We make handling equipment for press shops and steelworks. Customers want to move dies, coils and machine parts between crane bays whose floors can't take rails, so we need a battery-driven flat transfer cart.

1. It carries 10 t. Cranes set loads down hard, so allow 15 t at standstill.
2. Loads measure up to 3.2 x 1.5 m, and the crane driver must see where to place them. The load's centre of gravity may lie 250 mm aside or 600 mm lengthwise. A first piece of up to 2.5 t may land on any corner.
3. It parks in a bay of 4.2 x 2.2 m. The loading surface is at most 900 mm high, and only the wheels reach lower than 40 mm.
4. It runs indoors on plain concrete with 3% ramps. A 15 mm dip under one wheel must not cost it its drive.
5. It turns end for end within a 7.5 m circle.
6. Ratings are 48 V and 5 kW of drive power. It makes at least 18 m/min loaded on the level. One operator walks beside it with a radio remote or a plug-in pendant.
7. One charge lasts for 6 km loaded on the level. A separate charger must revive a flat battery. Ventilation follows EN 62485.
8. When power fails it brakes by itself, and it holds 10 t on 5%. Its stops work without software. One person can free a dead cart for towing.
9. Empty, it weighs at most 4.5 t and can be slung from a crane.
10. Wheels and battery cells are changed on site with hand tools, a jack and a crane.
11. We sell 60 a year at a middling price: it must not cost like a special machine.
12. We have a steel fabrication and machine shop with painting and assembly, and the usual suppliers of castings, gears, springs, plastics, rubber, electronics and drives.

**Design reasoning**

**What 14 t asks of the wheels**

The cart's pieces add up to about 4.1 t, so I size for some 14 t gross. At a rolling resistance of 0.02, the level needs 14,000 × 9.81 × 0.02 = 2.7 kN, or 240 N m at each of two 350 mm drive wheels. A 3% ramp needs 600 N m.

A load 250 mm off the middle makes a roll moment of 98 kN × 0.25 = 24.5 kN m. This moment, with the tight turn, decides the layout.

**Turning and staying on the floor**

| Choice | Option | At the brief's limits | Result |
|---|---|---|---|
| Steering | Steered front axle, 45° lock | Front corner sweeps a 9.9 m circle | Too wide |
| | Two driven rear wheels at different speeds, casters in front | Front corner 3.36 m from the turning point: 6.7 m circle | Chosen |
| Front support | Freely pivoting rocker | Drives take all 24.5 kN m: with the casters swung forward, 3.9 + 1.7 = 5.6 t on a 5.3 t tyre | Overloaded |
| | Rocker held level by preloaded springs | Casters take up to 12 kN m: 4.8 t | Chosen |
| Caster | One 110 mm tyre | 4.6 t on a 2.5 t tyre | Overloaded |
| | Twins on a tilting axle | 2.3 t each, shared on a step | Chosen |
| Last reduction | Reducer on the wheel's axis | 2,850 N m peak on a 1,550 N m unit | Overloaded |
| | Spur pair between them | 40 × 29 = 1,160 N m at the reducer | Chosen |

The drive wheels stand 1,460 mm apart, 2,790 mm behind the kingpins. At full swing the caster tyres pass the skirts by 20 mm, and by about 7 mm with the rocker at its stop, so the casters can't go further out.

**A frame with room for a battery**

Each side is a box beam: skirt, inner web and bottom flange under a 10 mm deck. Under 15 t in the middle the two carry 107 kN m. With 3,200 cm³ each, that is 17 MPa. Their depth comes from housing the wheels, not from strength.

The battery hangs between two cross beams, under a flush hatch. With all 15 t spread over the hatch, each of its five ribs sees 3.5 kN m on 40 cm³, or 87 MPa. The cross beam in front of the battery reaches about 100 MPa, and the one behind it, weakened by gas holes, about 120.

Four corner stakes, 250 mm tall, show the crane driver the deck. They leave 3,560 x 1,760 mm clear.

The cart hangs from four swivel eyes, which come with it and screw into M24 threads flush in the deck. Slings from lugs on the skirts would pass round the rim, where a slipped edge guard could drop the cart. Under each thread a bar, 80 mm wide and 50 deep, crosses the box beam. Two opposite eyes may have to carry everything, so I allow 2.5 t on each: 24.5 × 0.325/4 = 2.0 kN m on 23 cm³, or 85 MPa. A sling at 45° also pulls sideways, 50 mm above the deck, and the stress rises to about 110. Along that sling it is 3.5 t, so each eye is rated for 4.

**Drive**

Each 16 N m motor (40 N m peak) works through 29 × 36/13 = 80.3:1. At 90% efficiency the wheel gets 1,150 N m rated and 2,850 peak. At 1,500 rpm the cart makes 20.5 m/min.

- **Teeth:** peak force is 2,850/0.108 = 26.4 kN. On module 6 and 52 mm width, with a form factor of 0.35, that is 240 MPa, so the gears are hardened 42CrMo4.
- **Pinion:** it has its own two bearings, so the reducer takes torque but no tooth force.
- **Axle:** it stands still and the wheel turns on it. A full tyre load and the peak tooth force together put 44 kN on its inner support, 131 mm from the bearing. That makes 5.8 kN m, or 171 MPa in 70 mm of 42CrMo4. In a turn, 23 kN of side thrust at the floor adds 23 × 175/365 = 11 kN there, and the stress rises to 214 MPa.

**Rocker and casters**

Two nested springs at each end are preloaded to about 17 kN, 730 mm from the pivot: 12 kN m. Beyond that the rocker tilts, up to 2° each way. On the empty cart a caster lifts at 8.6 kN m, well before a drive wheel would at 15.

On the move each caster carries about 46 kN. Swung outward, its wheels push 625 mm from the pivot. That is 29 kN m, or 58 MPa in the rocker's middle section, and about 70 MPa where its top plate ends, 330 mm out. With both casters trailing 160 mm behind the pivot's middle, the worse pivot bush sees 105 kN on 65 x 70 mm: 23 MPa, so it is bronze.

**Materials and processes at sixty a year**

Nothing here repays press tools, so plate is cut by laser and welded.

| Pieces | Material | Process | What it asks of the shape |
|---|---|---|---|
| Deck, hatch, skirts, webs, diaphragms | S235 | Laser | Flat plates; diaphragms snipped 15 mm to clear welds |
| Aprons, battery tray, guards | S235 | Laser, brake | Constant sections, open folds |
| Cross beams, stakes | S235 | Sawn | Stock sections |
| Lifting bars | S355 | Sawn, drilled | Flat stock, tapped together with the deck |
| Axle, gear and bearing plates | S355 | Laser, bored after welding | A straight way through for the spindle |
| Wheel hubs | Ductile iron | Sand cast, turned | 2° draft, 8 mm fillets |
| Axles, pins | 42CrMo4 | Turned | Plain diameters, slots or grooves |
| Gear rings, pinion shafts | 42CrMo4 | Turned, hobbed, hardened | Run-out for the hob |
| Spacers, sleeves | C45 | Turned | Rings from tube |
| Kingpins, swivel housings | S355 | Turned | Seats away from welds, or finished afterwards |
| Fork legs | S355 | Flame-cut, milled | One thick plate |
| Cell packers | PP | Laser | Sheet, halved together |
| Control box | DC01 | Laser, brake | Folded shell, welded ends |

Tyres, bearings, motors, brakes, reducers, cells and switchgear are bought.

**Power, gas and stopping**

Twenty-four 2 V, 330 Ah cells hold 15.8 kWh. Six kilometres at 2.7 kN take 4.6 kWh at the wheels, which leaves ample room for losses.

Charging gas leaves at the rear through ten 50 mm holes in each of four walls. That is 196 cm² each and 98 cm² in series, where EN 62485 asks for 89.

Two 35 mm² leads run through grommets to a control box behind the rear plate, with the 200 A fuse beside the battery. Motors and reducers stay fixed to the frame and the casters are unpowered, so no electric cable crosses a moving joint. The charger's own 24 V closes the charging relay, so a flat battery charges too.

A two-channel safety relay drops the contactor, brakes and drive enable without software. To free a dead cart, one handle pulls both brakes off through Bowden cables. It has no catch, so letting go brakes the cart.

For towing, the eye of a rigid bar goes in through a slot in the front plate, and a 30 mm pin dropped through the deck holds it. A towing eye on the outside would take room from the bumpers. On a 3% ramp the bar pulls 2.7 + 4.1 = 6.8 kN, which a 20 mm plate carries straight to the rocker's cradle. Bar and pin come with the cart.

**Assembly and service**

1. Weld each box beam and the rocker's cradle alone, and bore them while a spindle still reaches both sides.
2. Join them with the cross beams, add rim and deck, tap the lifting points through deck and bars, and paint.
3. Lift in the rocker with its casters, then the tray, drive wheels and gear motors.
4. Lower in the cells, then fit controls and hatch.

A drive wheel comes out downward once its guard is off and its axle drawn outward. Cells lift out through the hatch, once links and clamp bars are off. The outer columns come after their neighbours, as the hatch's ledges overhang them by 6 mm.

**Check against the brief**

The model below doesn't yet have the changes I ask for from here on. Bumpers, tyres, the catch for towing and the turn from rest must be settled before it is released.

| Need | Verdict |
|---|---|
| 10 t, 15 t set down | 10 t in the middle met standing or running straight: 3.9 t of 5.3 on a drive tyre, 1.7 t of 2.5 on a caster tyre. A turn can bring the latter to 1.7 + 0.8 = 2.5 t, which leaves nothing in hand until the caster tyres are chosen anew. 15 t missed until the drive and caster tyres are settled, and then to be tested: the cross beams see about 120 MPa, but welds and hatch corners are unproven, and 600 mm off the middle it puts nearly 7 t on a drive tyre rated for 5.3. Set down 250 mm aside, it could put 5.3 + 2.6 = 7.9 t there, if the casters take no share. The tyre's maker must allow 8 t at standstill, or a stronger tyre must take its place |
| 3.2 x 1.5 m loads | Met: 3,560 x 1,760 mm between the stakes that mark the deck |
| Middle 600 mm lengthwise | Met standing or running straight: 5.0 t of 5.3 on a drive tyre, 2.3 t of 2.5 on a caster tyre. Not met in a turn, which can put 3.1 t on one caster tyre |
| Middle 250 mm aside | To be tested standing or running straight: the tyres' stiffness decides how the moment is shared. If the casters took none, a drive tyre rated for 5.3 t would carry 5.6, so the shares must be worked out first, or a stronger tyre chosen. Not met in a turn until the caster tyres are chosen anew: if the casters take their 12 kN m, one tyre can carry 1.7 + 0.7 + 0.8 = 3.2 t of 2.5 |
| 2.5 t on a corner | Met: with casters swung inward the cart tips at 4 × 0.54/0.61 = 3.5 t |
| Bay, deck height | Met without bumpers: 3,800 x 2,000 mm, deck at 790 |
| 40 mm clear | Met: 52 mm under the gear guards |
| 15 mm dip | Met: 2° allows 32 mm between trailing casters, and 21 mm with both swung inward |
| 7.5 m circle | Met for size, at 6.7 m, or 7.1 at most with bumpers; from rest at full load, to be tested |
| 48 V, 5 kW, 18 m/min, 3% ramp | Met: two 2.5 kW motors, 20.5 m/min; 1,150 N m against 600 |
| Radio or pendant | Met on the cart: chosen by key; transmitter and pendant come separately |
| 6 km | To be tested; I estimate 8 km |
| EN 62485, flat battery | Met: 98 cm² against 89; relay fed by the charger |
| Brakes by itself, holds on 5% | Met: springs close the brakes, and 16 × 80.3 = 1,285 N m against 600 |
| Stops, towing | Stops met. Towing missed: the bar couples at the front, but one person must hold the brakes' handle while another tows. It needs a catch that holds the handle only while the bar is coupled; how a bar at the front works a catch near the rear has to be worked out. The tug must keep to the cart's own 20.5 m/min, as the motors turn along and would overload their controllers |
| 4.5 t, slung | Weight not shown yet: an estimated 4.1 t leaves 0.4 t for bumpers, catch and new tyres, which must be added up; then to be weighed. Slinging met: four eyes in the deck, with 3.5 t on eyes rated for 4 and about 110 MPa in the bars under them |
| Changes on site | Met: jacked up by a little over 350 - 115 = 235 mm, the skirts clear a wheel, which only screws and a keeper or a circlip hold; a crane lifts the hatch and the 22 kg cells |
| Price | Not costed: bought parts and shop hours must be added up for sixty a year, and the buyer asked for a target |

Four weak spots remain, of which I accept only the third. Turning on the spot from rest with 10 t needs about 23 kN m of yaw, and the drives give 23.8, which is too close for an estimate. Unless a loaded trial shows that it turns, the drives need more peak torque, or the buyer must agree to let a full cart start its turn rolling. At the limit of grip, 28 kN of side force at the floor would also tip a caster's whole load onto one of its twins: 28 × 0.175 = 4.9 kN m against 46 × 0.105 = 4.8. A caster swings round before that: the drives' 23.8 kN m, 2.63 m away, push it with 9 kN at most, which puts 2.3 + 0.8 = 3.1 t on one tyre. At standstill, 15 t set down 600 mm toward the front put 3.2 t on each. The caster tyres must be chosen anew for at least 3.5 t at walking pace, in the same size; wider ones hardly fit, as only 7 mm is left beside the skirts with the rocker at its stop. A front corner takes only about 3 t before the far drive wheel loses its grip, so heavier first pieces belong in the middle. Nothing senses people ahead: the operator has to watch the path. Both ends need pressure-sensitive bumpers that trip the safety relay, yield further than the cart takes to stop, and leave the control panel and the towing slot free. Down a 3% ramp, 14.7 - 4.1 = 10.6 kN of braking stop 14 t in 77 mm, plus 34 for each 0.1 s that relay and brakes take. The bay leaves less than 200 mm for each bumper, so whether one that shallow yields far enough is to be tested; the turning circle would widen to 7.1 m at most.

design.py (build123d, millimetres) builds the pieces and their assembly, and ends with product, the parts list, where each made piece names the folder of its shop programs. Its other words: bodies: what moves as one, the first standing still; joins: how the copies of a body hold; joints: a tree, each at 0 in the pose drawn; stops: copies that meet at the end of a range; couples: gears, screws, belts and cables; followers: pushed along until they touch; rolls: how it runs on the floor; springs: their two ends; cables: drawn only; order: each copy with the way it comes from, and how far; show: about six seconds of the product at work; along: threaded on before the wire is fixed; carries: the load of its use; yearly: how many are made in a year; spec: the ratings, loads, sizes and flows of such a product; drives: what moves each axis; tools: tool points with their payload; unit: two parts of one bought reducer or screw. Part 1 of 5:

FILE: design.py
"""Trackless battery transfer cart, 10 t: a welded frame on two gear-driven rear wheels and two casters on a sprung rocker.

The front is -y and the left side +x. Where copies come in pairs, the left one is first.
"""
import math

from build123d import *


SIDES = (1, -1)
X, Y, Z = Vector(1, 0, 0), Vector(0, 1, 0), Vector(0, 0, 1)
LOW = (Align.CENTER, Align.CENTER, Align.MIN)
HIGH = (Align.CENTER, Align.CENTER, Align.MAX)

# Deck and rim
DECK_W, DECK_L, DECK_TOP, PLATE = 2000, 3800, 790, 10
UNDER = DECK_TOP - PLATE
EDGE_BREAK = 0.5  # ground off the frame's cut edges where a hand or a lead meets them
SEAM_Y = -100
HATCH_W, HATCH_L, HATCH_GAP = 880, 1000, 2
HATCH_Y = SEAM_Y + HATCH_L / 2
HATCH_EYES = [(x, y) for x in (-250, 250) for y in (-350, 350)]  # M12 for eye bolts, plugged flush
HATCH_RIB_L, HATCH_RIB_H, HATCH_RIB_X = 940, 80, (-330, -165, 0, 165, 330)
LEDGE_W, LEDGE_H, LEDGE_X = 25, 100, 439  # under the hatch's long edges
LEDGE_NOTCH, LEDGE_NOTCHES, LEDGE_NOTCH_PITCH = (100, 15), 4, 220  # let the last of the charging gas out through the hatch's gap
STAKE, STAKE_H, STAKE_WALL, STAKE_R, STAKE_INSET, CAP_T = 100, 250, 5, 10, 20, 6
STAKE_X, STAKE_Y = (DECK_W - STAKE) / 2 - STAKE_INSET, (DECK_L - STAKE) / 2 - STAKE_INSET
DRAIN_D = 12  # vents each stake through the deck
BAND_X, BAND_H = 975, 250
END_Y, END_W, END_H = 1880, 1990, 280
APRON_T, APRON_LOW, APRON_TAPER, APRON_R = 6, 355, 40, 8
APRON_FLANGE = 48  # turned in under the ends of the skirts
REFLECTOR_W, REFLECTOR_H, REFLECTOR_T, REFLECTOR_X, REFLECTOR_Z = 200, 60, 3, 835, 650
LIFT_Y, LIFT_W, LIFT_H, LIFT_D = 1000, 80, 50, 24  # bars across the box beams, tapped through the deck for M24 swivel eyes and plugged flush
TOW_Z, TOW_W, TOW_IN, TOW_HOLE, TOW_SLOT = 720, 120, 40, 32, (200, 40)  # a towing bar's eye lies on a plate behind the front plate; its 30 mm pin drops through the deck

# Box beams: a skirt, an inner web and a bottom flange under the deck
SKIRT_X, SKIRT_MID, SKIRT_LOW, SKIRT_END = 865, 190, 115, 1550
SKIRT_FRONT, SKIRT_REAR, SKIRT_RAMP, SKIRT_TIP = -930, 1050, 135, 325
WEB_X = 520  # inner face of the inner web
BOX_BEAM_W = SKIRT_X - WEB_X - 2 * PLATE
BOX_BEAM_X = (SKIRT_X + WEB_X) / 2
FLANGE_Z, FLANGE_FRONT, FLANGE_REAR = 200, -1100, 1110
WEB_CORNER = 100  # cut off the opening that a caster swings in
SNIP = 15  # corner cut that clears a fillet weld

# Cross members
BEAM_H, BEAM_W, BEAM_WALL = 160, 65, 10  # channel 160 with parallel flanges
BEAM_LOW = UNDER - BEAM_H
BATTERY_BAY = 950  # between the backs of the two beams under the hatch
BAY_FRONT, BAY_REAR, DRIVE_BEAM_Y = HATCH_Y - BATTERY_BAY / 2, HATCH_Y + BATTERY_BAY / 2, 1305
BEAM_TAP_X, BEAM_TAP_Y = (-360, -120, 120, 360), 35  # M10 in the lower flange
LEAD_X, LEAD_Z, GROMMET_HOLE = 24, 670, 25  # way of the battery leads
FUSE_X, FUSE_POST, FUSE_COVER, FUSE_HOLES = -170, 45, 110, [(0, -70), (0, 70)]  # main fuse on the beam behind the battery, M5
RIB_H, RIB_X = 100, (-190, 190)
NOSE_RIB_X = (-WEB_X - PLATE / 2, *RIB_X, WEB_X + PLATE / 2)
BULKHEAD_Y, BULKHEAD_T, BULKHEAD_LOW = 1570, 12, 220  # so far in that every control lies behind the rear plate
TAIL_H = 80  # beam and ribs that carry the deck over the control box
PORT_W, PORT_H, PORT_Z = 480, 60, 355  # cable port in the bulkhead
WHEEL_RIB_LOW = 400
# Charging gas runs between the hatch's ribs and out at the rear, through holes of 196 cm2 in each of four walls: 98 in series, where EN 62485 asks 89
VENT_D, VENT_Z, VENT_X = 50, 740, (50, 125, 230, 300, 395)  # to each side

# Wheels
WHEEL_D, WHEEL_W, WHEEL_X, AXLE_Y = 350, 230, 730, 1310
AXLE_Z = WHEEL_D / 2
RIM_D, RIM_BORE, BOSS_D, BOSS_L, HUB_WEB, HUB_BORE, HUB_DRAFT, HUB_FILLET = 280, 252, 176, 240, 50, 110, 2, 8
BEARING_D, BEARING_OD, ROLLER_BEARING_W, BALL_BEARING_W = 70, 125, 38, 24  # sealed 22214 and 6214, which need no setting
CUP_BORE, TYRE_SEAT, RIM_CHAMFER, BAND_D = BEARING_OD - 0.04, RIM_D + 0.3, 2, 300  # P7 for the outer rings; the tyre's steel band is pressed on
BAND_BORE = TYRE_SEAT - 0.1  # sold as 280 H9, so 0.13 to 0.34 tight, and drawn stretched on its seat
RIM_LEAD_D, RIM_LEAD_L = RIM_D - 0.2, 30  # starts the tyre square
CUP_SEAT = 70  # from the wheel's middle
TWIN_W, TWIN_X, TWIN_BOSS_L, TWIN_WEB, TWIN_CUP_SEAT = 110, 105, 116, 30, 31  # a caster's two wheels turn apart
TYRE_CHAMFER, TWIN_CHAMFER = 6, 4
DRIVE_HUB, TWIN_HUB = (WHEEL_W, BOSS_L, HUB_WEB, CUP_SEAT), (TWIN_W, TWIN_BOSS_L, TWIN_WEB, TWIN_CUP_SEAT)
RING_BACK, TWIN_RING_BACK = CUP_SEAT + ROLLER_BEARING_W, TWIN_CUP_SEAT + BALL_BEARING_W
END_PLAY = 0.75  # each side: the wheels float between their plates, whatever the welding leaves
SHORT_SPACER = SKIRT_X - PLATE - WHEEL_X - RING_BACK - END_PLAY
LONG_SPACER = WHEEL_X - WEB_X - PLATE - RING_BACK - END_PLAY
SPACER_BORE, SPACER_D = 70.5, 82
SHIELD_D, SHIELD_T, SHIELD_GAP = BEARING_OD - 1, 4, 2.5  # shields the bearing's seal, and centres the spacer until the axle is in
AXLE_D, PIN_D = BEARING_D - 0.03, BEARING_D - 0.06  # g6 and f7
AXLE_HOLE = 72  # clearance in skirt, web and bolster
AXLE_PLATE_W, AXLE_PLATE_TOP, THICK = 280, 560, 20
SHEAR_BAR_W, SHEAR_BAR_H = 25, 30
BEARING_PLATE_W, BEARING_PLATE_TOP = 200, 110
KEEPER_W, KEEPER_T, KEEPER_LOW, KEEPER_TOP = 120, 15, 25, 100
KEEPER_BOLTS = [(-35, 65), (35, 65)]  # M12
KEEPER_PLAY, AXLE_NOSE, AXLE_TAIL, PIN_CHAMFER = 1, 12, 5, 3
RELIEF_D, RELIEF_L = BEARING_D - 2, AXLE_NOSE + KEEPER_T - 2  # the end that stands out of the plate
DRIVE_AXLE_L = SKIRT_X - WEB_X + 2 * THICK + KEEPER_T + AXLE_NOSE + AXLE_TAIL

# Spur stage: a pinion behind and above the axle drives a gear ring on the wheel's hub
MODULE, WHEEL_TEETH, PINION_TEETH, SHIFT, BACKLASH, PRESSURE_ANGLE = 6, 36, 13, 0.35, 0.3, 20  # the pinion's shift comes off the ring
GEAR_W, PINION_W, TOOTH_CHAMFER, ROOT_LAND, GEAR_RISE = 52, 58, 1.5, 1.3, 25
GEAR_OD, PINION_OD = MODULE * (WHEEL_TEETH + 2 - 2 * SHIFT), MODULE * (PINION_TEETH + 2 + 2 * SHIFT)
GEAR_COLLAR, GEAR_BORE, GEAR_RECESS_D, GEAR_RECESS, PILOT_L = 14, SPACER_D + 2, 170, 14, 4
GEAR_L = GEAR_COLLAR + GEAR_W
GEAR_X = WHEEL_X - BOSS_L / 2 - GEAR_COLLAR - GEAR_W / 2
PILOT_D = CUP_BORE - 0.08  # ground after hardening
HUB_PCD, HUB_SCREWS, HUB_TAP_DEPTH, HUB_DRILL_DEPTH, DOWEL_D, DOWEL_L = 151, 8, 22, 28, 10, 24  # M10
DOWEL_ANGLE, DOWEL_DEPTH = 180 / HUB_SCREWS, DOWEL_L / 2 + 1
DOWEL_SLIP = DOWEL_D + 0.1  # the dowels are pressed into the hub and slide into the ring, which only its pilot centres
CENTRES = MODULE * (WHEEL_TEETH + PINION_TEETH) / 2
PINION_AT = (CENTRES * math.cos(math.radians(GEAR_RISE)), CENTRES * math.sin(math.radians(GEAR_RISE)))
OUTPUT_Y, OUTPUT_Z = AXLE_Y + PINION_AT[0], AXLE_Z + PINION_AT[1]

# The pinion's own bearings, in a housing that is bolted into the gear plate
JOURNAL_D, JOURNAL_OD, JOURNAL_W, COLLAR_D, COLLAR_R = 60, 110, 34, 67, 1  # sealed 22212
JOURNAL_FIT, JOURNAL_BORE = JOURNAL_D + 0.02, JOURNAL_OD - 0.04  # k6 and N7
CARTRIDGE_D, CARTRIDGE_L, CARTRIDGE_BORE, CARTRIDGE_FLANGE, CARTRIDGE_PCD, CARTRIDGE_SCREWS = 135, 115, 102, 200, 168, 6  # M12
CARTRIDGE_FIT, SPOT_FACE_D, SPOT_FACE = CARTRIDGE_D - 0.1, CARTRIDGE_FLANGE + 4, 1  # e7
CARTRIDGE_PILOT = PLATE + THICK - SPOT_FACE
SLEEVE_D, SLEEVE_BORE, SLEEVE_L = 70, JOURNAL_D + 0.2, CARTRIDGE_L - 2 * JOURNAL_W
GEAR_PLATE_FRONT, GEAR_PLATE_REAR, GEAR_PLATE_KNEE, WEB_HEEL = -175, 245, 110, 270  # from the axle

# Gear motors: each hangs on its pinion's shaft, and a torque arm keeps it from turning
REDUCER_RATIO, REDUCER_W, REDUCER_BACK, REDUCER_FRONT, REDUCER_H = 29, 165, 110, 150, 180
HOLLOW_D, HOLLOW_L, INPUT_RISE, INPUT_FACE = 70, 210, 20, 230
REDUCER_X = WEB_X + PLATE - CARTRIDGE_L - HOLLOW_L / 2
ARM_L, ARM_T, ARM_EYE, ARM_BUSH_D, ARM_BUSH_L, BRACKET_R, BRACKET_TOE = 250, 30, 70, 34, 60, 35, 60  # M20
SHAFT_D, SHAFT_SHORT, SHAFT_TAP, SHAFT_DRILL = 50, 2, 36, 44  # M16 in the end
SHAFT_FIT = SHAFT_D - 0.02
KEY_W, KEY_H, KEY_L, KEY_SINK, KEYWAY_R = 14, 9, 160, 5.5, SHAFT_D / 2 + 3.8  # DIN 6885
END_WASHER_D, END_WASHER_T = 66, 8
FLANGE_D, SPIGOT_D, FLANGE_PCD, MOTOR_FLANGE_T, MOTOR_SHAFT_D, MOTOR_SHAFT_L = 250, 180, 215, 14, 28, 60  # IEC B5
MOTOR_D, MOTOR_L, FIN_H, FINS, ROTOR_D, TAIL_D = 170, 270, 10, 24, 90, 20
MOTOR_GLANDS, MOTOR_GLAND_TIP = (-85, -120, -155, -190), 170  # U, V, W and Hall
BRAKE_D, BRAKE_L, BRAKE_PCD, BRAKE_PLATE, BRAKE_DISC, BRAKE_LEAD, BRAKE_LEAD_TIP = 128, 57.4, 112, 9, 9, 49, 78
MOTOR_Y, MOTOR_Z = OUTPUT_Y - INPUT_FACE, OUTPUT_Z + INPUT_RISE

# Hand release: a Bowden cable from each brake's lever to one handle behind a window in the left band. The brakes close as soon as it is let go.
LEVER_Z, LEVER_L, LEVER_SWING, STIRRUP_R, STIRRUP_W, STIRRUP_T = 32, 150, 10, 68, 14, 4
HANDLE_L, HANDLE_SWING, HANDLE_PIVOT, HANDLE_HOLES, GRIP_L = 180, 60, 35, [(-45, -18), (45, 18)], 100  # M8
RELEASE_Y, RELEASE_Z, HAND_WINDOW, HAND_WINDOW_Y = 1670, 655, (260, 110), 1720
ROPE_D, ROPE_HOLE, SHEATH_D, SHEATH_PITCH, SHEATH_BEND = 3, 30, 7, 8, 11  # the bend's radius in diameters
ADJUSTER_L, ADJUSTER_HEAD, ADJUSTER_OUT, ADJUSTER_X = 30, 10, 10, REDUCER_X - LEVER_L  # M8 in the bulkhead
SHEATH_WAY, SWITCH_WAY, SKIRT_WAY = (1690, 400), (1740, 400), (RELEASE_Y - 10, 580)  # y and z of the grommets in the left web and skirt
HANDLE_CRANK = LEVER_L * math.sin(math.radians(LEVER_SWING)) / 2 / math.sin(math.radians(HANDLE_SWING / 2))

# Gear guards: a fixed lid and a pan that is also a skid. Places count from the axle, rearward and up.
GUARD_R, GUARD_REAR, GUARD_FRONT_H, GUARD_REAR_H, GUARD_W, GUARD_T, GUARD_BEND_R = 123, 192, 52, 130, 64, 5, 5
GUARD_FOLDS = (45, 45, 45, 45)  # from the front wall round to the rear wall
GUARD_FOOT_T, GUARD_SIDE_T, GUARD_EAR, GUARD_SCREWS, M6_CLEAR = 8, 3, 20, [(-150, -35), (205, -35)], 7  # M8
GUARD_BOSS = BOSS_D + 10
LID_T, LID_R, LID_FOLD, LID_GAP = 4, 4, 45, 3
LID_W, LID_H, LID_REAR = GUARD_FOOT_T + GUARD_W + GUARD_SIDE_T, GUARD_REAR_H + LID_GAP, GUARD_REAR + LID_GAP
LID_TOE = (-GUARD_R - LID_GAP, GUARD_FRONT_H + LID_GAP)
LID_KNEE = (LID_TOE[0] + (LID_H - LID_TOE[1]) / math.tan(math.radians(LID_FOLD)), LID_H)

# Casters: a pendulum axle keeps both twins flat on the floor, and the long trail lets the drives swing them round under load
SWIVEL_X, SWIVEL_Y, TRAIL = 465, -1480, 160  # as far out and forward as the skirts leave room
LEG_T, LEG_L, LEG_LOW, LEG_KNEE, LEG_NOSE, LEG_FRONT = 60, 170, 45, 50, 40, -95
CROWN_Z, CROWN_T, CROWN_W, CROWN_FRONT, CROWN_REAR = 370, 25, 200, LEG_FRONT - 15, TRAIL + LEG_L / 2 + 15
BLOCK_D, BLOCK_L, BLOCK_FLATS, SWAY, CASTER_AXLE_L, TWIN_PLAY = 100, 80, 84, 5, 340, 0.3  # the middle of the axle, which tilts in the leg's slot
SWAY_D, SWAY_BUSH_L, SWAY_BUSH_FLANGE, SWAY_BUSH_WALL = 35, 26, 47, 2  # flanged composite bushes
PIN_SHIM_D, PIN_SHIM_T, PIN_PLAY = 45, 1, 0.4  # chosen by thickness to suit the flame-cut leg
SWAY_BORE, SWAY_PIN_D, SWAY_PIN_L, SWAY_PIN_GRIP = SWAY_D + 2 * SWAY_BUSH_WALL, SWAY_D - 0.04, 184, LEG_L + 2 * PIN_SHIM_T + PIN_PLAY  # H7 and f7
SLOT_W, SLOT_R = BLOCK_FLATS + 2 * SWAY_BUSH_WALL + 0.5, 5
SLOT_TOP = BLOCK_FLATS / 2 / math.cos(math.radians(SWAY)) + LEG_T / 2 * math.tan(math.radians(SWAY))
PIN_GROOVE, AXLE_GROOVE = (33, 1.6), (67, 2.65)  # diameter and width, DIN 471
KINGPIN_Z = CROWN_Z + CROWN_T
SPIGOT, SPIGOT_L, KINGPIN_FLANGE, KINGPIN_FLANGE_H, KINGPIN_THREAD = 100, 15, 180, 16, 65
BEARING_T, LOWER_D, LOWER_OD, LOWER_T, LOWER_SEAT = 26.25, 100, 180, 37, 22  # 30214 above and 30220 below, back to back
UPPER_TAPER, LOWER_TAPER = (BEARING_D, BEARING_OD, BEARING_T, 24, 21), (LOWER_D, LOWER_OD, LOWER_T, 34, 29)  # bore, outside; widths of the whole, the cone and the cup
HOUSING_D, HOUSING_LOW, HOUSING_SHOULDER, HOUSING_BOSS, HOUSING_TOP = 220, 3, 74, 150, 206  # heights over the crown
HOUSING_NECK, CAGE_ROOM_D, CAGE_ROOM_H = 180, 160, 6  # the 30220's shoulder bore and room for its cage; a drift reaches the cup's back
DUST_SEAL_OD, SEAL_W, SWIVEL_CUP, NUT_D, NUT_H, KINGPIN_TOP, COVER_H = 200, 12, 144, 85, 15, 188, 12
NIPPLE_H = LOWER_SEAT  # under the lower bearing's rollers
CASTER_PLATE, CASTER_PLATE_T, CASTER_BOLTS = 300, 25, 240  # M20 from below
CASTER_PLATE_Z = KINGPIN_Z + HOUSING_SHOULDER

# Rocker
ROCKER_Z = CASTER_PLATE_Z + CASTER_PLATE_T
ROCKER_L, ROCKER_WAIST, ROCKER_GAP, ROCKER_T, ROCKER_H, ROCKER_END_H, ROCKER_TOP_L = 1620, 200, 154, 12, 160, 60, 660
ROCKER_TOP = ROCKER_Z + THICK + ROCKER_H + ROCKER_T
PIVOT_Z, ROCK, STOP_X = 580, 2, 310
STOP_Z = PIVOT_Z + (ROCKER_TOP - PIVOT_Z) / math.cos(math.radians(ROCK)) + STOP_X * math.tan(math.radians(ROCK))
BOLSTER_GAP, BOLSTER_LOW = 320, 490
BOLSTER_FACE = BOLSTER_GAP / 2 + THICK
TUBE_D, TUBE_INSIDE, TUBE_BORE = 110, 76, 80
BUSH_L, BUSH_FLANGE, BUSH_FLANGE_T, BUSH_PRESS, SHIM_D, SHIM_T = 60, 100, 5, 0.1, 90, 2
TUBE_L = BOLSTER_GAP - 2 * (BUSH_FLANGE_T + SHIM_T + END_PLAY)
BUSH_SEAT = BUSH_L + 2
BUSH_BORE = BEARING_D + 0.2  # closes by 0.1 as it is pressed in
ROCKER_PIN_L = 2 * (BOLSTER_FACE + THICK) + KEEPER_T + AXLE_NOSE + AXLE_TAIL
NOSE_RIB_L, TAIL_RIB_L = END_Y + SWIVEL_Y - BOLSTER_FACE, END_Y - THICK - BULKHEAD_Y - BULKHEAD_T
BEAMS = [((SWIVEL_Y + BOLSTER_FACE + BAY_FRONT) / 2, -1), (BAY_FRONT, -1), (BAY_REAR, 1), (DRIVE_BEAM_Y, 1)]  # back, and way of the flanges
BAY_RIB_L = BEAMS[1][0] - BEAM_WALL - BEAMS[0][0]
DIAPHRAGM_Y = (FLANGE_FRONT + PLATE, BEAMS[0][0], BEAMS[1][0], HATCH_Y, FLANGE_REAR - 2 * PLATE)
OUTRIGGER_Y = (SWIVEL_Y - BOLSTER_GAP / 2 - THICK / 2, *DIAPHRAGM_Y, BULKHEAD_Y)

# A captive nest of two springs on each end of the rocker, preloaded to 17 kN: the rocker stays level under a roll moment of 12 kN m, and gives way to a bump
SPRING_X, SPRING_WIRE, SPRING_OD, SPRING_COILS, SPRING_FREE = 730, 24, 146, 5.5, 266
INNER_WIRE, INNER_OD, INNER_COILS, INNER_FREE = 15, 90, 8, 236  # stands between the rings
SPRING_PAD_W, SPRING_CAP_T, SPRING_RING_D, SPRING_RING_BORE, SPRING_TRAVEL = 120, 12, 96, 62, 27
ROD_D, ROD_END_D, ROD_BUTTON, ROD_TAIL, ROD_THREAD_L, ROD_HOLE = 55, 24, 4, 40, 45, 25  # M24
SPRING_Z = ROCKER_Z + THICK
SPRING_L = UNDER - THICK - ROD_BUTTON - SPRING_CAP_T - SPRING_Z
INNER_L = SPRING_L - 2 * SPRING_CAP_T

# Battery
CELL_W, CELL_L, CELL_H, POST_H, POST_D, COLUMNS, ROWS = 140, 212, 310, 25, 24, 6, 4
CELL_GAP, END_GAP, PACKER_H = 5, 8, 305  # packers fill the gaps; the outer ones are chosen by thickness to take up the scatter
CELL_PITCH_X, CELL_PITCH_Y = CELL_W + CELL_GAP, CELL_L + CELL_GAP
POST_Y = (CELL_PITCH_Y - CELL_PITCH_X) / 2  # so that one link fits along and across
TRAY_W = COLUMNS * CELL_PITCH_X + CELL_GAP
TRAY_T, TRAY_R, TRAY_SPAN, TRAY_MARGIN = 5, 6, 1070, 12
PAD_T, PAD_SQUEEZE = 6, 2  # foam under the clamp bars takes up the cells' scatter
TRAY_DEEP = CELL_H + PAD_T - PAD_SQUEEZE
END_PACKER_H = TRAY_DEEP - TRAY_R + 0.5  # its foot goes a little way into the bend
TRAY_FLOOR = BEAM_LOW - TRAY_DEEP
TRAY_RIB_T, TRAY_RIB_H, TRAY_RIB_Y, TRAY_HOLE, TRAY_VENT = 8, 50, (-145, 145), 12, (120, 40)
CLAMP_X, CLAMP_Y, CLAMP_W, CLAMP_H, CLAMP_L = (-2 * CELL_PITCH_X, 0, 2 * CELL_PITCH_X), 459, 25, 50, 946  # M8
CLAMP_END_H, CLAMP_END_Y = 18, 340  # the ends pass under the links
EYE_D, EYE_H, EYE_SKIRT, TERMINAL_HEAD_D, LINK_D, LINK_T, LUG_REACH, LUG_SKEW = 32, 14, 4, 22, 12, 3, 45, 45  # insulated all over
POST_Z = TRAY_FLOOR + CELL_H + POST_H

# Control box. Inside it, u runs to the right as seen from the rear, v up, and w out from the mounting plate.
BOX_W, BOX_H, BOX_D, BOX_T, BOX_R, BOX_Z = 1000, 254, 200, 2, 2, 562
MOUNT_D, MOUNT_H, MOUNT_TAP = 40, 30, 8
MOUNTS = [(u, v) for u in (-465, 465) for v in (-90, 90)]  # M8
BOX_Y = BULKHEAD_Y + BULKHEAD_T + MOUNT_H
CHASSIS_W, CHASSIS_H, CHASSIS_T = 956, 212, 10
BOX_FRAME_T, BOX_FRAME_RIM, GASKET_T, GASKET_SQUEEZE, PANEL_T, PANEL_HOLE = 6, 19, 6, 2, 3, 22.5
PANEL_SPACER_D, NOTCH_W, NOTCH_R = 10, 3.2, 13  # spacers stop the squeeze; the notch keys the key switch
PANEL_SCREWS = [(u, v) for u in (-480, -240, 0, 240, 480) for v in (-116, 116)]  # M6
FLOOR_V = -BOX_H / 2
FRAME_W = BOX_D - BOX_T - CHASSIS_T
PANEL_BACK = FRAME_W + BOX_FRAME_T + GASKET_T - GASKET_SQUEEZE
PANEL_FACE = PANEL_BACK + PANEL_T
WINDOW_W, WINDOW_TOP, WINDOW_LOW = 1020, 694, 428  # in rear plate and apron
BASE_T, POWER_W, FUSE_W, SIGNAL_W, PLUG_W = 8, 62, 35, 100, 55  # feet of the units; levels of the wiring
CONTROLLER_U, CONTROLLER_V, PHASE_PITCH, PHASE_V, PLUS_V, MINUS_V, PLUG_U, PLUG_V = 170, 30, 36, -48, 48, 18, 55, -15
CONTROLLER_HOLES = [(u, v) for u in (-91, 91) for v in (-55, 55)]  # M5
SHUNT_AT, SMALL_FUSE_AT, SMALL_FUSE_POST, SMALL_FUSE_H, SMALL_FUSE_HOLES = (-LEAD_X, 3), (250, -76), 12, 24, [(-28, 0), (28, 0)]
CONTACTOR_AT, ISOLATOR_AT, SWITCH_POST, SWITCH_HOLES = (330, 30), (415, 30), 25, [(0, -48), (0, 48)]
CONVERTER_AT, RECEIVER_AT, SAFETY_AT, MODULE_HOLES, MODULE_H = (115, -72), (-365, -68), (-205, -72), [(-62, 0), (62, 0)], 36
CHARGE_FUSE_AT, CHARGE_RELAY_AT, SAFETY_POSTS, PRECHARGE = (415, -60), (335, -60), (-42, -20), (18, 25)
BOARD_AT, BOARD_W, BOARD_H, BOARD_T, BOARD_R, STANDOFF_H = (-365, 35), 170, 120, 1.6, 3, 10
BOARD_HOLES = [(u, v) for u in (-80, 8, 80) for v in (-55, 55)]  # M3
HEADERS = {"supply": (72, -36), "coil": (72, -12), "left brake": (72, 12), "right brake": (72, 36), "left drive": (50, 50), "right drive": (24, 50), "beacon": (-4, 50),
           "key": (-30, 50), "stop": (-56, 50), "sounder": (44, -50), "interlock": (20, -50), "pendant": (-18, -50), "radio": (-52, -50),
           "safety": (-64, 8), "reset": (-72, -10), "mirror": (14, 20), "release": (-2, -16), "safe supply": (28, -30)}  # on the board
STOP_AT, KEY_AT, RESET_AT, BEACON_AT, GAUGE_AT = (-420, 60), (-330, 60), (-375, -50), (-230, 60), (-60, 60)
AERIAL_AT, PENDANT_AT, SOUNDER_AT, CHARGE_AT = (-440, -50), (-300, -50), (-230, -50), (330, -60)
CHARGE_HOLES = [(u, v) for u in (-28, 28) for v in (-28, 28)]  # M5
BRAKE_U, HALL_U, RELEASE_W = 62, 98, 112
GLANDS = [(LEAD_X, FUSE_W), (-LEAD_X, FUSE_W), (0, RELEASE_W), *[(s * u, SIGNAL_W) for s in SIDES for u in (BRAKE_U, HALL_U)],
          *[(s * CONTROLLER_U + k * PHASE_PITCH, POWER_W) for s in SIDES for k in (-1, 0, 1)]]  # u, w in the floor, M20
CABLE_SHELF_W, CABLE_SHELF_L, CABLE_SHELF_H, CABLE_SHELF_T, CABLE_SHELF_R, CABLE_SHELF_Z = 430, 240, 45, 4, 4, 338  # slides in through the port
CABLE_SHELF_X, CABLE_SHELF_DROP = (-180, 0, 180), 30  # M8
TIE_SLOTS = [(x, y) for x in (-188, -152, -116, -80, -44, 44, 80, 116, 152, 188) for y in (60, 190)]
TIE_SLOT, GLAND_HOLE, M8_CLEAR, M10_CLEAR = (16, 6), 20.5, 9, 11
LANE_Z, HIGH_LANE_Z, RISE_Y = CABLE_SHELF_Z + 7, 480, 1290  # the leads lie on the shelf, then rise over the motors
BEND = 3.3  # cables' bend radius in diameters


def facing(origin, normal):
    """A place whose z is the level normal and whose y points up."""
    return Plane(origin, x_dir=Z.cross(normal), z_dir=normal).location


def circle_points(diameter, count, start=0):
    return [(diameter / 2 * math.cos(a), diameter / 2 * math.sin(a)) for a in (math.radians(start + 360 * k / count) for k in range(count))]


def around(centre, offsets):
    return [(centre[0] + u, centre[1] + v) for u, v in offsets]


def rims(part, diameter):
    """The circular edges of that diameter, from the lowest up."""
    return part.edges().filter_by(GeomType.CIRCLE).filter_by(lambda edge: abs(2 * edge.radius - diameter) < 1e-3).sort_by(Axis.Z)


def free_edges(plate, covered=lambda point: False):
    """The cut edges round a plate's two faces, but for those of round holes and those whose middle a weld or another plate covers."""
    levels = plate.edges().group_by(Axis.Z)
    return [edge for edge in levels[0] + levels[-1] if not edge.is_closed and not covered(edge @ 0.5)]


def vents(level=0):
    """The middles of the battery's vent holes, in a sketch whose origin lies at that height."""
    return sorted((s * x, VENT_Z - level) for x in VENT_X for s in SIDES)


# ---------------------------------------------------------------- deck and rim

def deck(front, rear, drain_y, hatch_way=False):
    with BuildPart() as plate:
        with BuildSketch() as outline:
            with Locations((0, (front + rear) / 2)):
                Rectangle(DECK_W, rear - front)
            fillet(outline.vertices().filter_by(lambda v: abs(v.Y) > END_Y), 5)
            with Locations(*[(s * BOX_BEAM_X, math.copysign(LIFT_Y, drain_y)) for s in SIDES]):
                Circle(LIFT_D / 2, mode=Mode.SUBTRACT)
            with Locations((-STAKE_X, drain_y), (STAKE_X, drain_y)):
                Circle(DRAIN_D / 2, mode=Mode.SUBTRACT)
            if hatch_way:
                with Locations((0, HATCH_Y)):
                    Rectangle(HATCH_W + 2 * HATCH_GAP, HATCH_L, mode=Mode.SUBTRACT)
        extrude(amount=PLATE)
        chamfer(free_edges(plate, lambda point: math.isclose(point.Y, SEAM_Y)), EDGE_BREAK)
    return plate.part


def make_front_deck():
    with BuildPart() as plate:
        add(deck(-DECK_L / 2, SEAM_Y, -STAKE_Y))
        with BuildSketch(Plane.YZ):  # the seam's edge lies open along the hatch
            Polygon((SEAM_Y, PLATE), (SEAM_Y - EDGE_BREAK, PLATE), (SEAM_Y, PLATE - EDGE_BREAK), align=None)
        extrude(amount=HATCH_W / 2 + HATCH_GAP, both=True, mode=Mode.SUBTRACT)
        with Locations((0, TOW_IN - END_Y)):  # for the towing pin
            Hole(TOW_HOLE / 2)
    return plate.part


def make_rear_deck():
    return deck(SEAM_Y, DECK_L / 2, STAKE_Y, hatch_way=True)


def make_hatch():
    with BuildPart() as hatch:
        with BuildSketch():
            RectangleRounded(HATCH_W, HATCH_L - 2 * HATCH_GAP, 5)
            with Locations(*HATCH_EYES):
                Circle(6, mode=Mode.SUBTRACT)
        extrude(amount=PLATE)
        chamfer(free_edges(hatch), EDGE_BREAK)
    return hatch.part


def flat_bar(width, thickness, length):
    with BuildPart() as bar:
        Box(width, thickness, length)
    return bar.part


def make_hatch_rib():
    return flat_bar(THICK, HATCH_RIB_H, HATCH_RIB_L)


def make_hatch_ledge():
    """Its upper edge lies on y = 0."""
    with BuildPart() as ledge:
        with BuildSketch():
            Rectangle(BATTERY_BAY, LEDGE_H, align=(Align.CENTER, Align.MAX))
            with GridLocations(LEDGE_NOTCH_PITCH, 0, LEDGE_NOTCHES, 1):
                RectangleRounded(LEDGE_NOTCH[0], 2 * LEDGE_NOTCH[1], 12, mode=Mode.SUBTRACT)
        extrude(amount=LEDGE_W)
    return ledge.part


def make_stake():
    with BuildPart() as stake:
        with BuildSketch():
            RectangleRounded(STAKE, STAKE, STAKE_R)
            RectangleRounded(STAKE - 2 * STAKE_WALL, STAKE - 2 * STAKE_WALL, STAKE_R - STAKE_WALL, mode=Mode.SUBTRACT)
        extrude(amount=STAKE_H - CAP_T)
    return stake.part


def make_stake_cap():
    with BuildPart() as cap:
        with BuildSketch():
            RectangleRounded(STAKE, STAKE, STAKE_R)
        extrude(amount=CAP_T)
    return cap.part


def plain_plate(width, height, thickness):
    with BuildPart() as plate:
        with BuildSketch():
            Rectangle(width, height)
        extrude(amount=thickness)
    return plate.part


def make_side_band():
    with BuildPart() as band:
        Box(2 * END_Y, BAND_H, PLATE, align=LOW)
        chamfer(free_edges(band, lambda point: point.Y > -BAND_H / 4), EDGE_BREAK)
    return band.part


def make_left_band():
    """With the window for the brakes' release handle."""
    with BuildPart() as band:
        add(make_side_band())
        with BuildSketch():
            with Locations((HAND_WINDOW_Y, RELEASE_Z - UNDER + BAND_H / 2)):
                RectangleRounded(*HAND_WINDOW, 20)
        extrude(amount=PLATE, mode=Mode.SUBTRACT)
        chamfer([edge for face in band.faces().filter_by(Plane.XY) for window in face.inner_wires() for edge in window.edges()], EDGE_BREAK)
    return band.part


def make_front_plate():
    """With the slot for a towing bar."""
    with BuildPart() as plate:
        Box(END_W, END_H, PLATE, align=LOW)
        chamfer(free_edges(plate, lambda point: math.isclose(point.Y, END_H / 2)), EDGE_BREAK)
        with BuildSketch():
            with Locations((0, TOW_Z + TOW_SLOT[1] / 2 - UNDER + END_H / 2)):
                RectangleRounded(*TOW_SLOT, 10)
        extrude(amount=PLATE, mode=Mode.SUBTRACT)
        chamfer([edge for face in plate.faces().filter_by(Plane.XY) for window in face.inner_wires() for edge in window.edges()], EDGE_BREAK)
    return plate.part


def make_rear_plate():
    """Arches over the control panel; the rear apron is the sill."""
    with BuildPart() as plate:
        with BuildSketch() as outline:
            Rectangle(END_W, END_H)
            with Locations((0, -END_H / 2)):
                RectangleRounded(WINDOW_W, 2 * (WINDOW_TOP - UNDER + END_H), 10, mode=Mode.SUBTRACT)
            with Locations(*vents(UNDER - END_H / 2)):
                Circle(VENT_D / 2, mode=Mode.SUBTRACT)
        extrude(amount=PLATE)
        chamfer(free_edges(plate, lambda point: math.isclose(point.Y, END_H / 2)) + rims(plate, VENT_D).group_by(Axis.Z)[-1], EDGE_BREAK)
    return plate.part


def make_apron():
    """A bent cross tie under each end plate. Its inner face lies on z = 0 and its upper edge on y = 0."""
    deep = UNDER - END_H - APRON_LOW
    straight = deep - APRON_T - APRON_R
    with BuildPart() as apron:
        with BuildSketch(Plane.YZ) as section:
            Polygon((0, 0), (0, APRON_T), (-deep, APRON_T), (-deep, APRON_T - APRON_FLANGE), (APRON_T - deep, APRON_T - APRON_FLANGE), (APRON_T - deep, 0), align=None)
            fillet(section.vertices().sort_by_distance((-deep, APRON_T))[0], APRON_R + APRON_T)
            fillet(section.vertices().sort_by_distance((APRON_T - deep, 0))[0], APRON_R)
        extrude(amount=END_W / 2 - APRON_TAPER, both=True)
        with BuildSketch():
            Polygon((-END_W / 2, 0), (APRON_TAPER - END_W / 2, -straight), (END_W / 2 - APRON_TAPER, -straight), (END_W / 2, 0), align=None)
        extrude(amount=APRON_T)
        tapers = apron.edges().filter_by(Plane.XY).filter_by(lambda edge: abs(edge.center().X) > END_W / 2 - APRON_TAPER + 1)
        chamfer(tapers + apron.edges().filter_by(Axis.X).group_by(Axis.Z)[0], EDGE_BREAK)
    return apron.part


def make_rear_apron():
    with BuildPart() as apron:
        add(make_apron())
        with BuildSketch():
            RectangleRounded(WINDOW_W, 2 * (UNDER - END_H - WINDOW_LOW), 10)
        extrude(amount=APRON_T, mode=Mode.SUBTRACT)
        chamfer(apron.edges(Select.LAST).filter_by(Plane.XY).filter_by(lambda edge: edge.center().Y < -1), EDGE_BREAK)
    return apron.part


def make_reflector():
    with BuildPart() as reflector:
        with BuildSketch():
            RectangleRounded(REFLECTOR_W, REFLECTOR_H, 4)
        extrude(amount=REFLECTOR_T)
        chamfer(reflector.edges().group_by(Axis.Z)[-1], 1)
    return reflector.part


def make_lifting_bar():
    """Its upper face lies on z = 0, under the deck."""
    with BuildPart() as bar:
        Box(BOX_BEAM_W, LIFT_W, LIFT_H, align=HIGH)
        Hole(LIFT_D / 2)
    return bar.part


def make_towing_plate():
    """Reaches from the front plate to the rocker's cradle; its upper face lies on z = 0."""
    with BuildPart() as plate:
        Box(TOW_W, NOSE_RIB_L, THICK, align=HIGH)
        with Locations((0, TOW_IN - NOSE_RIB_L / 2)):
            Hole(TOW_HOLE / 2)
    return plate.part


def make_outrigger():
    """Carries the side band and the deck's edge from the skirt."""
    wide, low = BAND_X - PLATE - SKIRT_X, UNDER - BAND_H + PLATE
    with BuildPart() as rib:
        with BuildSketch():
            Polygon((0, low), (wide, low), (wide, UNDER - SNIP), (wide - SNIP, UNDER), (SNIP, UNDER), (0, UNDER - SNIP), align=None)
        extrude(amount=PLATE)
    return rib.part


# ---------------------------------------------------------------- box beams and cross members

RELEASE_TAPS = [(RELEASE_Y + along, RELEASE_Z - down) for along, down in HANDLE_HOLES]


def make_skirt():
    """One plate for both sides; the holes for the brake release lie behind the band."""
    heel, seat = END_Y + APRON_T - APRON_FLANGE - 2, APRON_LOW + APRON_T
    end = [(SKIRT_END, SKIRT_LOW), (heel, SKIRT_TIP), (heel, seat), (END_Y - PLATE, seat), (END_Y, seat + PLATE), (END_Y, UNDER)]
    with BuildPart() as skirt:
        with BuildSketch() as outline:
            Polygon(*[(-y, z) for y, z in reversed(end)], (SKIRT_FRONT, SKIRT_LOW), (SKIRT_FRONT + SKIRT_RAMP, SKIRT_MID),
                    (SKIRT_REAR - SKIRT_RAMP, SKIRT_MID), (SKIRT_REAR, SKIRT_LOW), *end, align=None)
            fillet(outline.vertices().filter_by(lambda v: v.Y <= SKIRT_MID), 20)
            for spots, diameter in (([(AXLE_Y, AXLE_Z)], AXLE_HOLE), ([(RELEASE_Y, RELEASE_Z)], ROPE_HOLE), ([SKIRT_WAY], GROMMET_HOLE), (RELEASE_TAPS, 8)):
                with Locations(*spots):
                    Circle(diameter / 2, mode=Mode.SUBTRACT)
        extrude(amount=PLATE)
        chamfer(free_edges(skirt, lambda point: point.Y > APRON_LOW), EDGE_BREAK)
    return skirt.part


def make_inner_web():
    """Cut away in front for the caster's swing."""
    front = SWIVEL_Y + BOLSTER_FACE
    with BuildPart() as web:
        with BuildSketch() as outline:
            Polygon((front, UNDER), (front, BOLSTER_LOW), (FLANGE_FRONT - WEB_CORNER, BOLSTER_LOW), (FLANGE_FRONT, BOLSTER_LOW - WEB_CORNER), (FLANGE_FRONT, SKIRT_MID),
                    (AXLE_Y - 300, SKIRT_MID), (AXLE_Y - 200, SKIRT_LOW), (AXLE_Y + WEB_HEEL, SKIRT_LOW), (END_Y, UNDER - END_H + 20), (END_Y, UNDER), align=None)
            fillet(outline.vertices().filter_by(lambda v: front < v.X < END_Y and (v.X, v.Y) != (FLANGE_FRONT, SKIRT_MID)), 30)
            for spots, diameter in (([(AXLE_Y, AXLE_Z)], AXLE_HOLE), ([(OUTPUT_Y, OUTPUT_Z)], CARTRIDGE_D + 2), (around((AXLE_Y, AXLE_Z), GUARD_SCREWS), M10_CLEAR),
                                    ((SHEATH_WAY, SWITCH_WAY), GROMMET_HOLE)):
                with Locations(*spots):
                    Circle(diameter / 2, mode=Mode.SUBTRACT)
        extrude(amount=PLATE)
        chamfer(free_edges(web, lambda point: point.Y > UNDER - END_H), EDGE_BREAK)
    return web.part


def make_bottom_flange():
    with BuildPart() as flange:
        with BuildSketch():
            Rectangle(BOX_BEAM_W, FLANGE_REAR - FLANGE_FRONT)
            with Locations(*[(0, (a + b - FLANGE_FRONT - FLANGE_REAR) / 2) for a, b in zip(DIAPHRAGM_Y, DIAPHRAGM_Y[1:])]):  # a drain between each two diaphragms
                Circle(15, mode=Mode.SUBTRACT)
        extrude(amount=PLATE)
    return flange.part


def box_rib(low):
    with BuildPart() as rib:
        with BuildSketch() as outline:
            with Locations((0, (low + UNDER) / 2)):
                Rectangle(BOX_BEAM_W, UNDER - low)
                chamfer(outline.vertices(), SNIP)
                SlotOverall(UNDER - low - 200, 130, rotation=90, mode=Mode.SUBTRACT)
        extrude(amount=PLATE)
    return rib.part


def make_diaphragm():
    return box_rib(FLANGE_Z + PLATE)


def make_wheel_rib():
    return box_rib(WHEEL_RIB_LOW)


BEAM_LEAD_Y = LEAD_Z - BEAM_LOW - BEAM_H / 2
BEAM_FUSE_TAPS = [(along - FUSE_X, BEAM_LEAD_Y) for _, along in FUSE_HOLES]


def make_cross_beam():
    """Lies along x with its back on z = 0; the tapped flange is toward -y."""
    with BuildPart() as beam:
        with BuildSketch(Plane.YZ):
            Rectangle(BEAM_H, BEAM_W, align=(Align.CENTER, Align.MIN))
            with Locations((0, BEAM_WALL)):
                Rectangle(BEAM_H - 2 * BEAM_WALL, BEAM_W, align=(Align.CENTER, Align.MIN), mode=Mode.SUBTRACT)
        extrude(amount=WEB_X, both=True)
        with Locations(*[Location((x, -BEAM_H / 2, BEAM_TAP_Y), (90, 0, 0)) for x in BEAM_TAP_X]):
            Hole(5, BEAM_WALL)
    return beam.part


def make_rear_beam():
    """A cross beam behind the battery, which passes its leads and its gas."""
    with BuildPart() as beam:
        add(make_cross_beam())
        with Locations(*vents(UNDER - BEAM_H / 2)):
            Hole(VENT_D / 2)
        with Locations(*[(s * LEAD_X, BEAM_LEAD_Y) for s in SIDES]):
            Hole(GROMMET_HOLE / 2)
        with Locations(*BEAM_FUSE_TAPS):
            Hole(2.5)
    return beam.part


def make_bay_rib():
    """Its rear end reaches under a cross beam's flange to the web."""
    with BuildPart() as rib:
        with BuildSketch():
            Rectangle(BAY_RIB_L, RIB_H, align=(Align.MAX, Align.MAX))
            Rectangle(BEAM_W - BEAM_WALL + 1, BEAM_WALL, align=(Align.MAX, Align.MAX), mode=Mode.SUBTRACT)
        extrude(amount=PLATE)
    return rib.part


def make_nose_rib():
    return flat_bar(PLATE, RIB_H, NOSE_RIB_L)


def make_tail_rib():
    return flat_bar(PLATE, TAIL_H, TAIL_RIB_L)


def make_tail_beam():
    with BuildPart() as beam:
        with BuildSketch():
            Rectangle(2 * WEB_X, TAIL_H)
            with Locations(*vents(UNDER - TAIL_H / 2)):
                Circle(VENT_D / 2, mode=Mode.SUBTRACT)
        extrude(amount=THICK)
        chamfer(free_edges(beam, lambda point: point.Y > -TAIL_H / 4), EDGE_BREAK)
    return beam.part


def make_bolster():
    with BuildPart() as bolster:
        with BuildSketch() as outline:
            with Locations((0, BOLSTER_LOW)):
                Rectangle(2 * (SKIRT_X - PLATE), UNDER - BOLSTER_LOW, align=(Align.CENTER, Align.MIN))
            chamfer(outline.vertices().group_by(Axis.Y)[-1], SNIP)
            with Locations((0, PIVOT_Z)):
                Circle(AXLE_HOLE / 2, mode=Mode.SUBTRACT)
        extrude(amount=THICK)
    return bolster.part


def make_rocker_stop():
    return plain_plate(BOLSTER_GAP, UNDER - STOP_Z, THICK)


def make_bulkhead():
    with BuildPart() as bulkhead:
        with BuildSketch():
            with Locations((0, BULKHEAD_LOW)):
                Rectangle(2 * WEB_X, UNDER - BULKHEAD_LOW, align=(Align.CENTER, Align.MIN))
            with Locations((0, PORT_Z)):
                RectangleRounded(PORT_W, PORT_H, 15, mode=Mode.SUBTRACT)
            with Locations(*vents()):
                Circle(VENT_D / 2, mode=Mode.SUBTRACT)
            with Locations(*BULKHEAD_TAPS):
                Circle(4, mode=Mode.SUBTRACT)
        extrude(amount=BULKHEAD_T)
        chamfer(free_edges(bulkhead, lambda point: point.Y > PORT_Z + PORT_H), EDGE_BREAK)
    return bulkhead.part


BULKHEAD_TAPS = [*[(u, BOX_Z + v) for u, v in MOUNTS], *[(x, CABLE_SHELF_Z - CABLE_SHELF_DROP) for x in CABLE_SHELF_X], *[(s * ADJUSTER_X, MOTOR_Z) for s in SIDES]]


CARTRIDGE_TAPS = around(PINION_AT, circle_points(CARTRIDGE_PCD, CARTRIDGE_SCREWS, GEAR_RISE + 180 / CARTRIDGE_SCREWS))

def make_right_gear_plate():
    """Carries the axle, at its origin, and the pinion's housing on its upper face; welded to the inner web, and far from its bores to the beam on top."""
    low, top, beam = SKIRT_LOW - AXLE_Z, BEAM_LOW - AXLE_Z, BEAMS[3][0] - AXLE_Y
    with BuildPart() as plate:
        with BuildSketch():
            Polygon((GEAR_PLATE_FRONT, low), (GEAR_PLATE_REAR, low), (GEAR_PLATE_REAR, 2 * GEAR_PLATE_KNEE), (beam + BEAM_W, top), (beam, top),
                    (GEAR_PLATE_FRONT, GEAR_PLATE_KNEE), align=None)
            Circle(BEARING_D / 2, mode=Mode.SUBTRACT)
            for spots, diameter in (([PINION_AT], CARTRIDGE_D), (CARTRIDGE_TAPS, 12), (GUARD_SCREWS, M8_CLEAR)):
                with Locations(*spots):
                    Circle(diameter / 2, mode=Mode.SUBTRACT)
        extrude(amount=THICK)
        with Locations((*PINION_AT, THICK)):
            Cylinder(SPOT_FACE_D / 2, SPOT_FACE, align=HIGH, mode=Mode.SUBTRACT)
        chamfer([rims(plate, d)[-1] for d in (BEARING_D, CARTRIDGE_D)], 1)
    return plate.part


def make_left_gear_plate():
    with BuildPart() as plate:
        add(mirror(make_right_gear_plate(), Plane.YZ, mode=Mode.PRIVATE))
    return plate.part


def make_torque_bracket():
    """Its tapped eye is at the origin; welded to bulkhead and deck."""
    rear, top = BULKHEAD_Y - OUTPUT_Y, UNDER - OUTPUT_Z - ARM_L
    with BuildPart() as bracket:
        with BuildSketch() as outline:
            Polygon((-BRACKET_R, -BRACKET_R), (rear, -BRACKET_R), (rear, top - SNIP), (rear - SNIP, top), (rear - BRACKET_TOE, top), (-BRACKET_R, BRACKET_R), align=None)
            fillet(outline.vertices().group_by(Axis.X)[0], 30)
            Circle(10, mode=Mode.SUBTRACT)
        extrude(amount=THICK)
    return bracket.part


def bored_plate(width, top):
    """Carries an axle or pin at its origin, and takes the keeper's bolts."""
    with BuildPart() as plate:
        with BuildSketch():
            with Locations((0, SKIRT_LOW - AXLE_Z)):
                Rectangle(width, top + AXLE_Z - SKIRT_LOW, align=(Align.CENTER, Align.MIN))
            Circle(BEARING_D / 2, mode=Mode.SUBTRACT)
            with Locations(*KEEPER_BOLTS):
                Circle(6, mode=Mode.SUBTRACT)
        extrude(amount=THICK)
        chamfer(rims(plate, BEARING_D)[-1], 1)
    return plate.part


def make_axle_plate():
    return bored_plate(AXLE_PLATE_W, AXLE_PLATE_TOP - AXLE_Z)


def make_bearing_plate():
    return bored_plate(BEARING_PLATE_W, BEARING_PLATE_TOP)


def make_shear_bar():
    return flat_bar(SHEAR_BAR_H, SHEAR_BAR_W, AXLE_PLATE_TOP - SKIRT_LOW)


# ---------------------------------------------------------------- wheels and axles

def hub_pocket(width, boss, web):
    """The cast pocket of the upper half, from the rim's edge round to the boss's face."""
    lean = math.tan(math.radians(HUB_DRAFT))
    return [(RIM_BORE / 2, width / 2), (RIM_BORE / 2 - lean * (width - web) / 2, web / 2), (BOSS_D / 2 + lean * (boss - web) / 2, web / 2), (BOSS_D / 2, boss / 2)]


def plain_hub(width, boss, web, cup_seat):
    """A ductile iron casting; the tyre goes on from +z."""
    with BuildPart() as hub:
        with BuildSketch(Plane.XZ) as section:
            half = [(TYRE_SEAT / 2, width / 2), *hub_pocket(width, boss, web), (HUB_BORE / 2, boss / 2)]
            Polygon(*half, *[(r, -z) for r, z in reversed(half)], align=None)
            fillet(section.vertices().filter_by(lambda v: abs(v.Y) < web), HUB_FILLET)
        revolve(axis=Axis.Z)
        with BuildSketch(Plane.XY.offset(width / 2)):
            Circle(BAND_D / 2)
            Circle(RIM_LEAD_D / 2, mode=Mode.SUBTRACT)
        extrude(amount=-RIM_LEAD_L, mode=Mode.SUBTRACT)
        with Locations(Pos(0, 0, cup_seat), Rot(180, 0, 0) * Pos(0, 0, cup_seat)):
            Cylinder(CUP_BORE / 2, boss, align=LOW, mode=Mode.SUBTRACT)
        chamfer([rims(hub, CUP_BORE)[k] for k in (0, -1)], 1)
        chamfer([rims(hub, TYRE_SEAT)[0], rims(hub, RIM_LEAD_D)[-1]], RIM_CHAMFER)
    return hub.part


def make_wheel_hub():
    """The gear ring goes on the +z face."""
    with BuildPart() as hub:
        add(plain_hub(*DRIVE_HUB))
        with Locations((0, 0, BOSS_L / 2)):
            with Locations(*circle_points(HUB_PCD, HUB_SCREWS)):
                Cylinder(5, HUB_TAP_DEPTH, align=HIGH, mode=Mode.SUBTRACT)
                Cylinder(4.25, HUB_DRILL_DEPTH, align=HIGH, mode=Mode.SUBTRACT)
            with Locations(*circle_points(HUB_PCD, 2, DOWEL_ANGLE)):
                Cylinder(DOWEL_D / 2, DOWEL_DEPTH, align=HIGH, mode=Mode.SUBTRACT)
    return hub.part


def make_caster_hub():
    return plain_hub(*TWIN_HUB)


def steel_band(width):
    with BuildPart() as band:
        Cylinder(BAND_D / 2, width)
        Hole(BAND_BORE / 2)
    return band.part


def tread(width, edge):
    with BuildPart() as tyre:
        Cylinder(WHEEL_D / 2, width)
        chamfer(tyre.edges().filter_by(GeomType.CIRCLE), edge)
        Hole(BAND_D / 2)
    return tyre.part


def make_tyre():
    return tread(WHEEL_W, TYRE_CHAMFER)


def make_tyre_band():
    return steel_band(WHEEL_W)


def make_caster_tyre():
    return tread(TWIN_W, TWIN_CHAMFER)


def make_caster_band():
    return steel_band(TWIN_W)


RING_WALL, RING_GROOVE = 7, 2  # a sealed bearing's inner ring, and the outer one with its rollers and seals as one piece


def inner_ring(bore, width):
    with BuildPart() as ring:
        Cylinder(bore / 2 + RING_WALL, width, align=LOW)
        with Locations((0, 0, width / 2)):
            Cylinder(bore / 2 + RING_WALL + RING_GROOVE, width / 2)
        Hole(bore / 2)
        chamfer(rims(ring, bore), 1.5)
    return ring.part


def outer_ring(bore, outside, width):
    with BuildPart() as ring:
        Cylinder(outside / 2, width, align=LOW)
        chamfer(rims(ring, outside), 1.5)
        with Locations(Pos(0, 0, width), Rot(180, 0, 0)):  # the seals lie sunk
            Cylinder(outside / 2 - RING_WALL, 1, align=HIGH, mode=Mode.SUBTRACT)
        Hole(bore / 2 + RING_WALL + 0.02)
        with Locations((0, 0, width / 2)):
            Cylinder(bore / 2 + RING_WALL + RING_GROOVE + 0.02, width / 2 + 0.04, mode=Mode.SUBTRACT)
    return ring.part


def make_wheel_inner_ring():
    return inner_ring(BEARING_D, ROLLER_BEARING_W)


def make_wheel_outer_ring():
    return outer_ring(BEARING_D, BEARING_OD, ROLLER_BEARING_W)


def make_caster_inner_ring():
    return inner_ring(BEARING_D, BALL_BEARING_W)


def make_caster_outer_ring():
    return outer_ring(BEARING_D, BEARING_OD, BALL_BEARING_W)


def spacer(length):
    """Bears on the inner ring at z = 0."""
    with BuildPart() as sleeve:
        Cylinder(SPACER_D / 2, length, align=LOW)
        with Locations((0, 0, SHIELD_GAP)):
            Cylinder(SHIELD_D / 2, SHIELD_T, align=LOW)
        Hole(SPACER_BORE / 2)
        chamfer(rims(sleeve, SPACER_BORE) + rims(sleeve, SHIELD_D), 1)
    return sleeve.part


def make_short_spacer():
    return spacer(SHORT_SPACER)


def make_long_spacer():
    return spacer(LONG_SPACER)


def make_shim():
    return washer(BEARING_D + 0.2, SHIM_D, SHIM_T)


def kept_pin(diameter, length):
    """A plain pin with a cross slot for its keeper in the relieved upper end."""
    with BuildPart() as pin:
        Cylinder(diameter / 2, length - RELIEF_L, align=LOW)
        Cylinder(RELIEF_D / 2, length, align=LOW)
        chamfer([rims(pin, diameter)[0], rims(pin, RELIEF_D)[-1]], PIN_CHAMFER)
        with Locations((0, KEEPER_LOW, length - AXLE_NOSE - KEEPER_T / 2)):
            Box(diameter, diameter, KEEPER_T + KEEPER_PLAY, align=(Align.CENTER, Align.MIN, Align.CENTER), mode=Mode.SUBTRACT)
    return pin.part


def make_drive_axle():
    return kept_pin(AXLE_D, DRIVE_AXLE_L)


def make_rocker_pin():
    return kept_pin(PIN_D, ROCKER_PIN_L)


def make_keeper():
    with BuildPart() as keeper:
        with BuildSketch():
            with Locations((0, KEEPER_LOW)):
                RectangleRounded(KEEPER_W, KEEPER_TOP - KEEPER_LOW, 5, align=(Align.CENTER, Align.MIN))
            with Locations(*KEEPER_BOLTS):
                Circle(6.75, mode=Mode.SUBTRACT)
        extrude(amount=KEEPER_T)
    return keeper.part


# ---------------------------------------------------------------- spur stage

def tooth_gaps(teeth, shift, start):
    """Involute gaps with rounded roots, as the hob leaves them; the first lies at the start angle."""
    pressure, pitch_r = math.radians(PRESSURE_ANGLE), MODULE * teeth / 2
    base, root, tip = pitch_r * math.cos(pressure), pitch_r + MODULE * (shift - 1.25), pitch_r + MODULE * (shift + 1.1)
    half = (MODULE * (math.pi / 2 - 2 * shift * math.tan(pressure)) + BACKLASH) / 2 / pitch_r - math.tan(pressure) + pressure

    def flank(radius):
        lean = math.acos(base / radius)
        return X.rotate(Axis.Z, math.degrees(half + math.tan(lean) - lean)) * radius

    foot = max(base + 0.1, root + 0.4 * MODULE)
    upper = [flank(foot + (tip - foot) * (k / 6) ** 1.5) for k in range(7)]
    lower = [Vector(point.X, -point.Y) for point in upper]
    land = [Vector(root, s * ROOT_LAND / 2) for s in SIDES]
    with BuildSketch() as gap:
        with BuildLine():
            Spline(*upper)
            Spline(*lower)
            Line(*land)
            TangentArc(land[0], upper[0], tangent=Y)
            TangentArc(land[1], lower[0], tangent=-Y)
            Polyline(upper[-1], (tip + 1, 0), lower[-1])
        make_face()
    with BuildSketch() as gaps:
        with PolarLocations(0, teeth, start):
            add(gap.sketch)
    return gaps.sketch
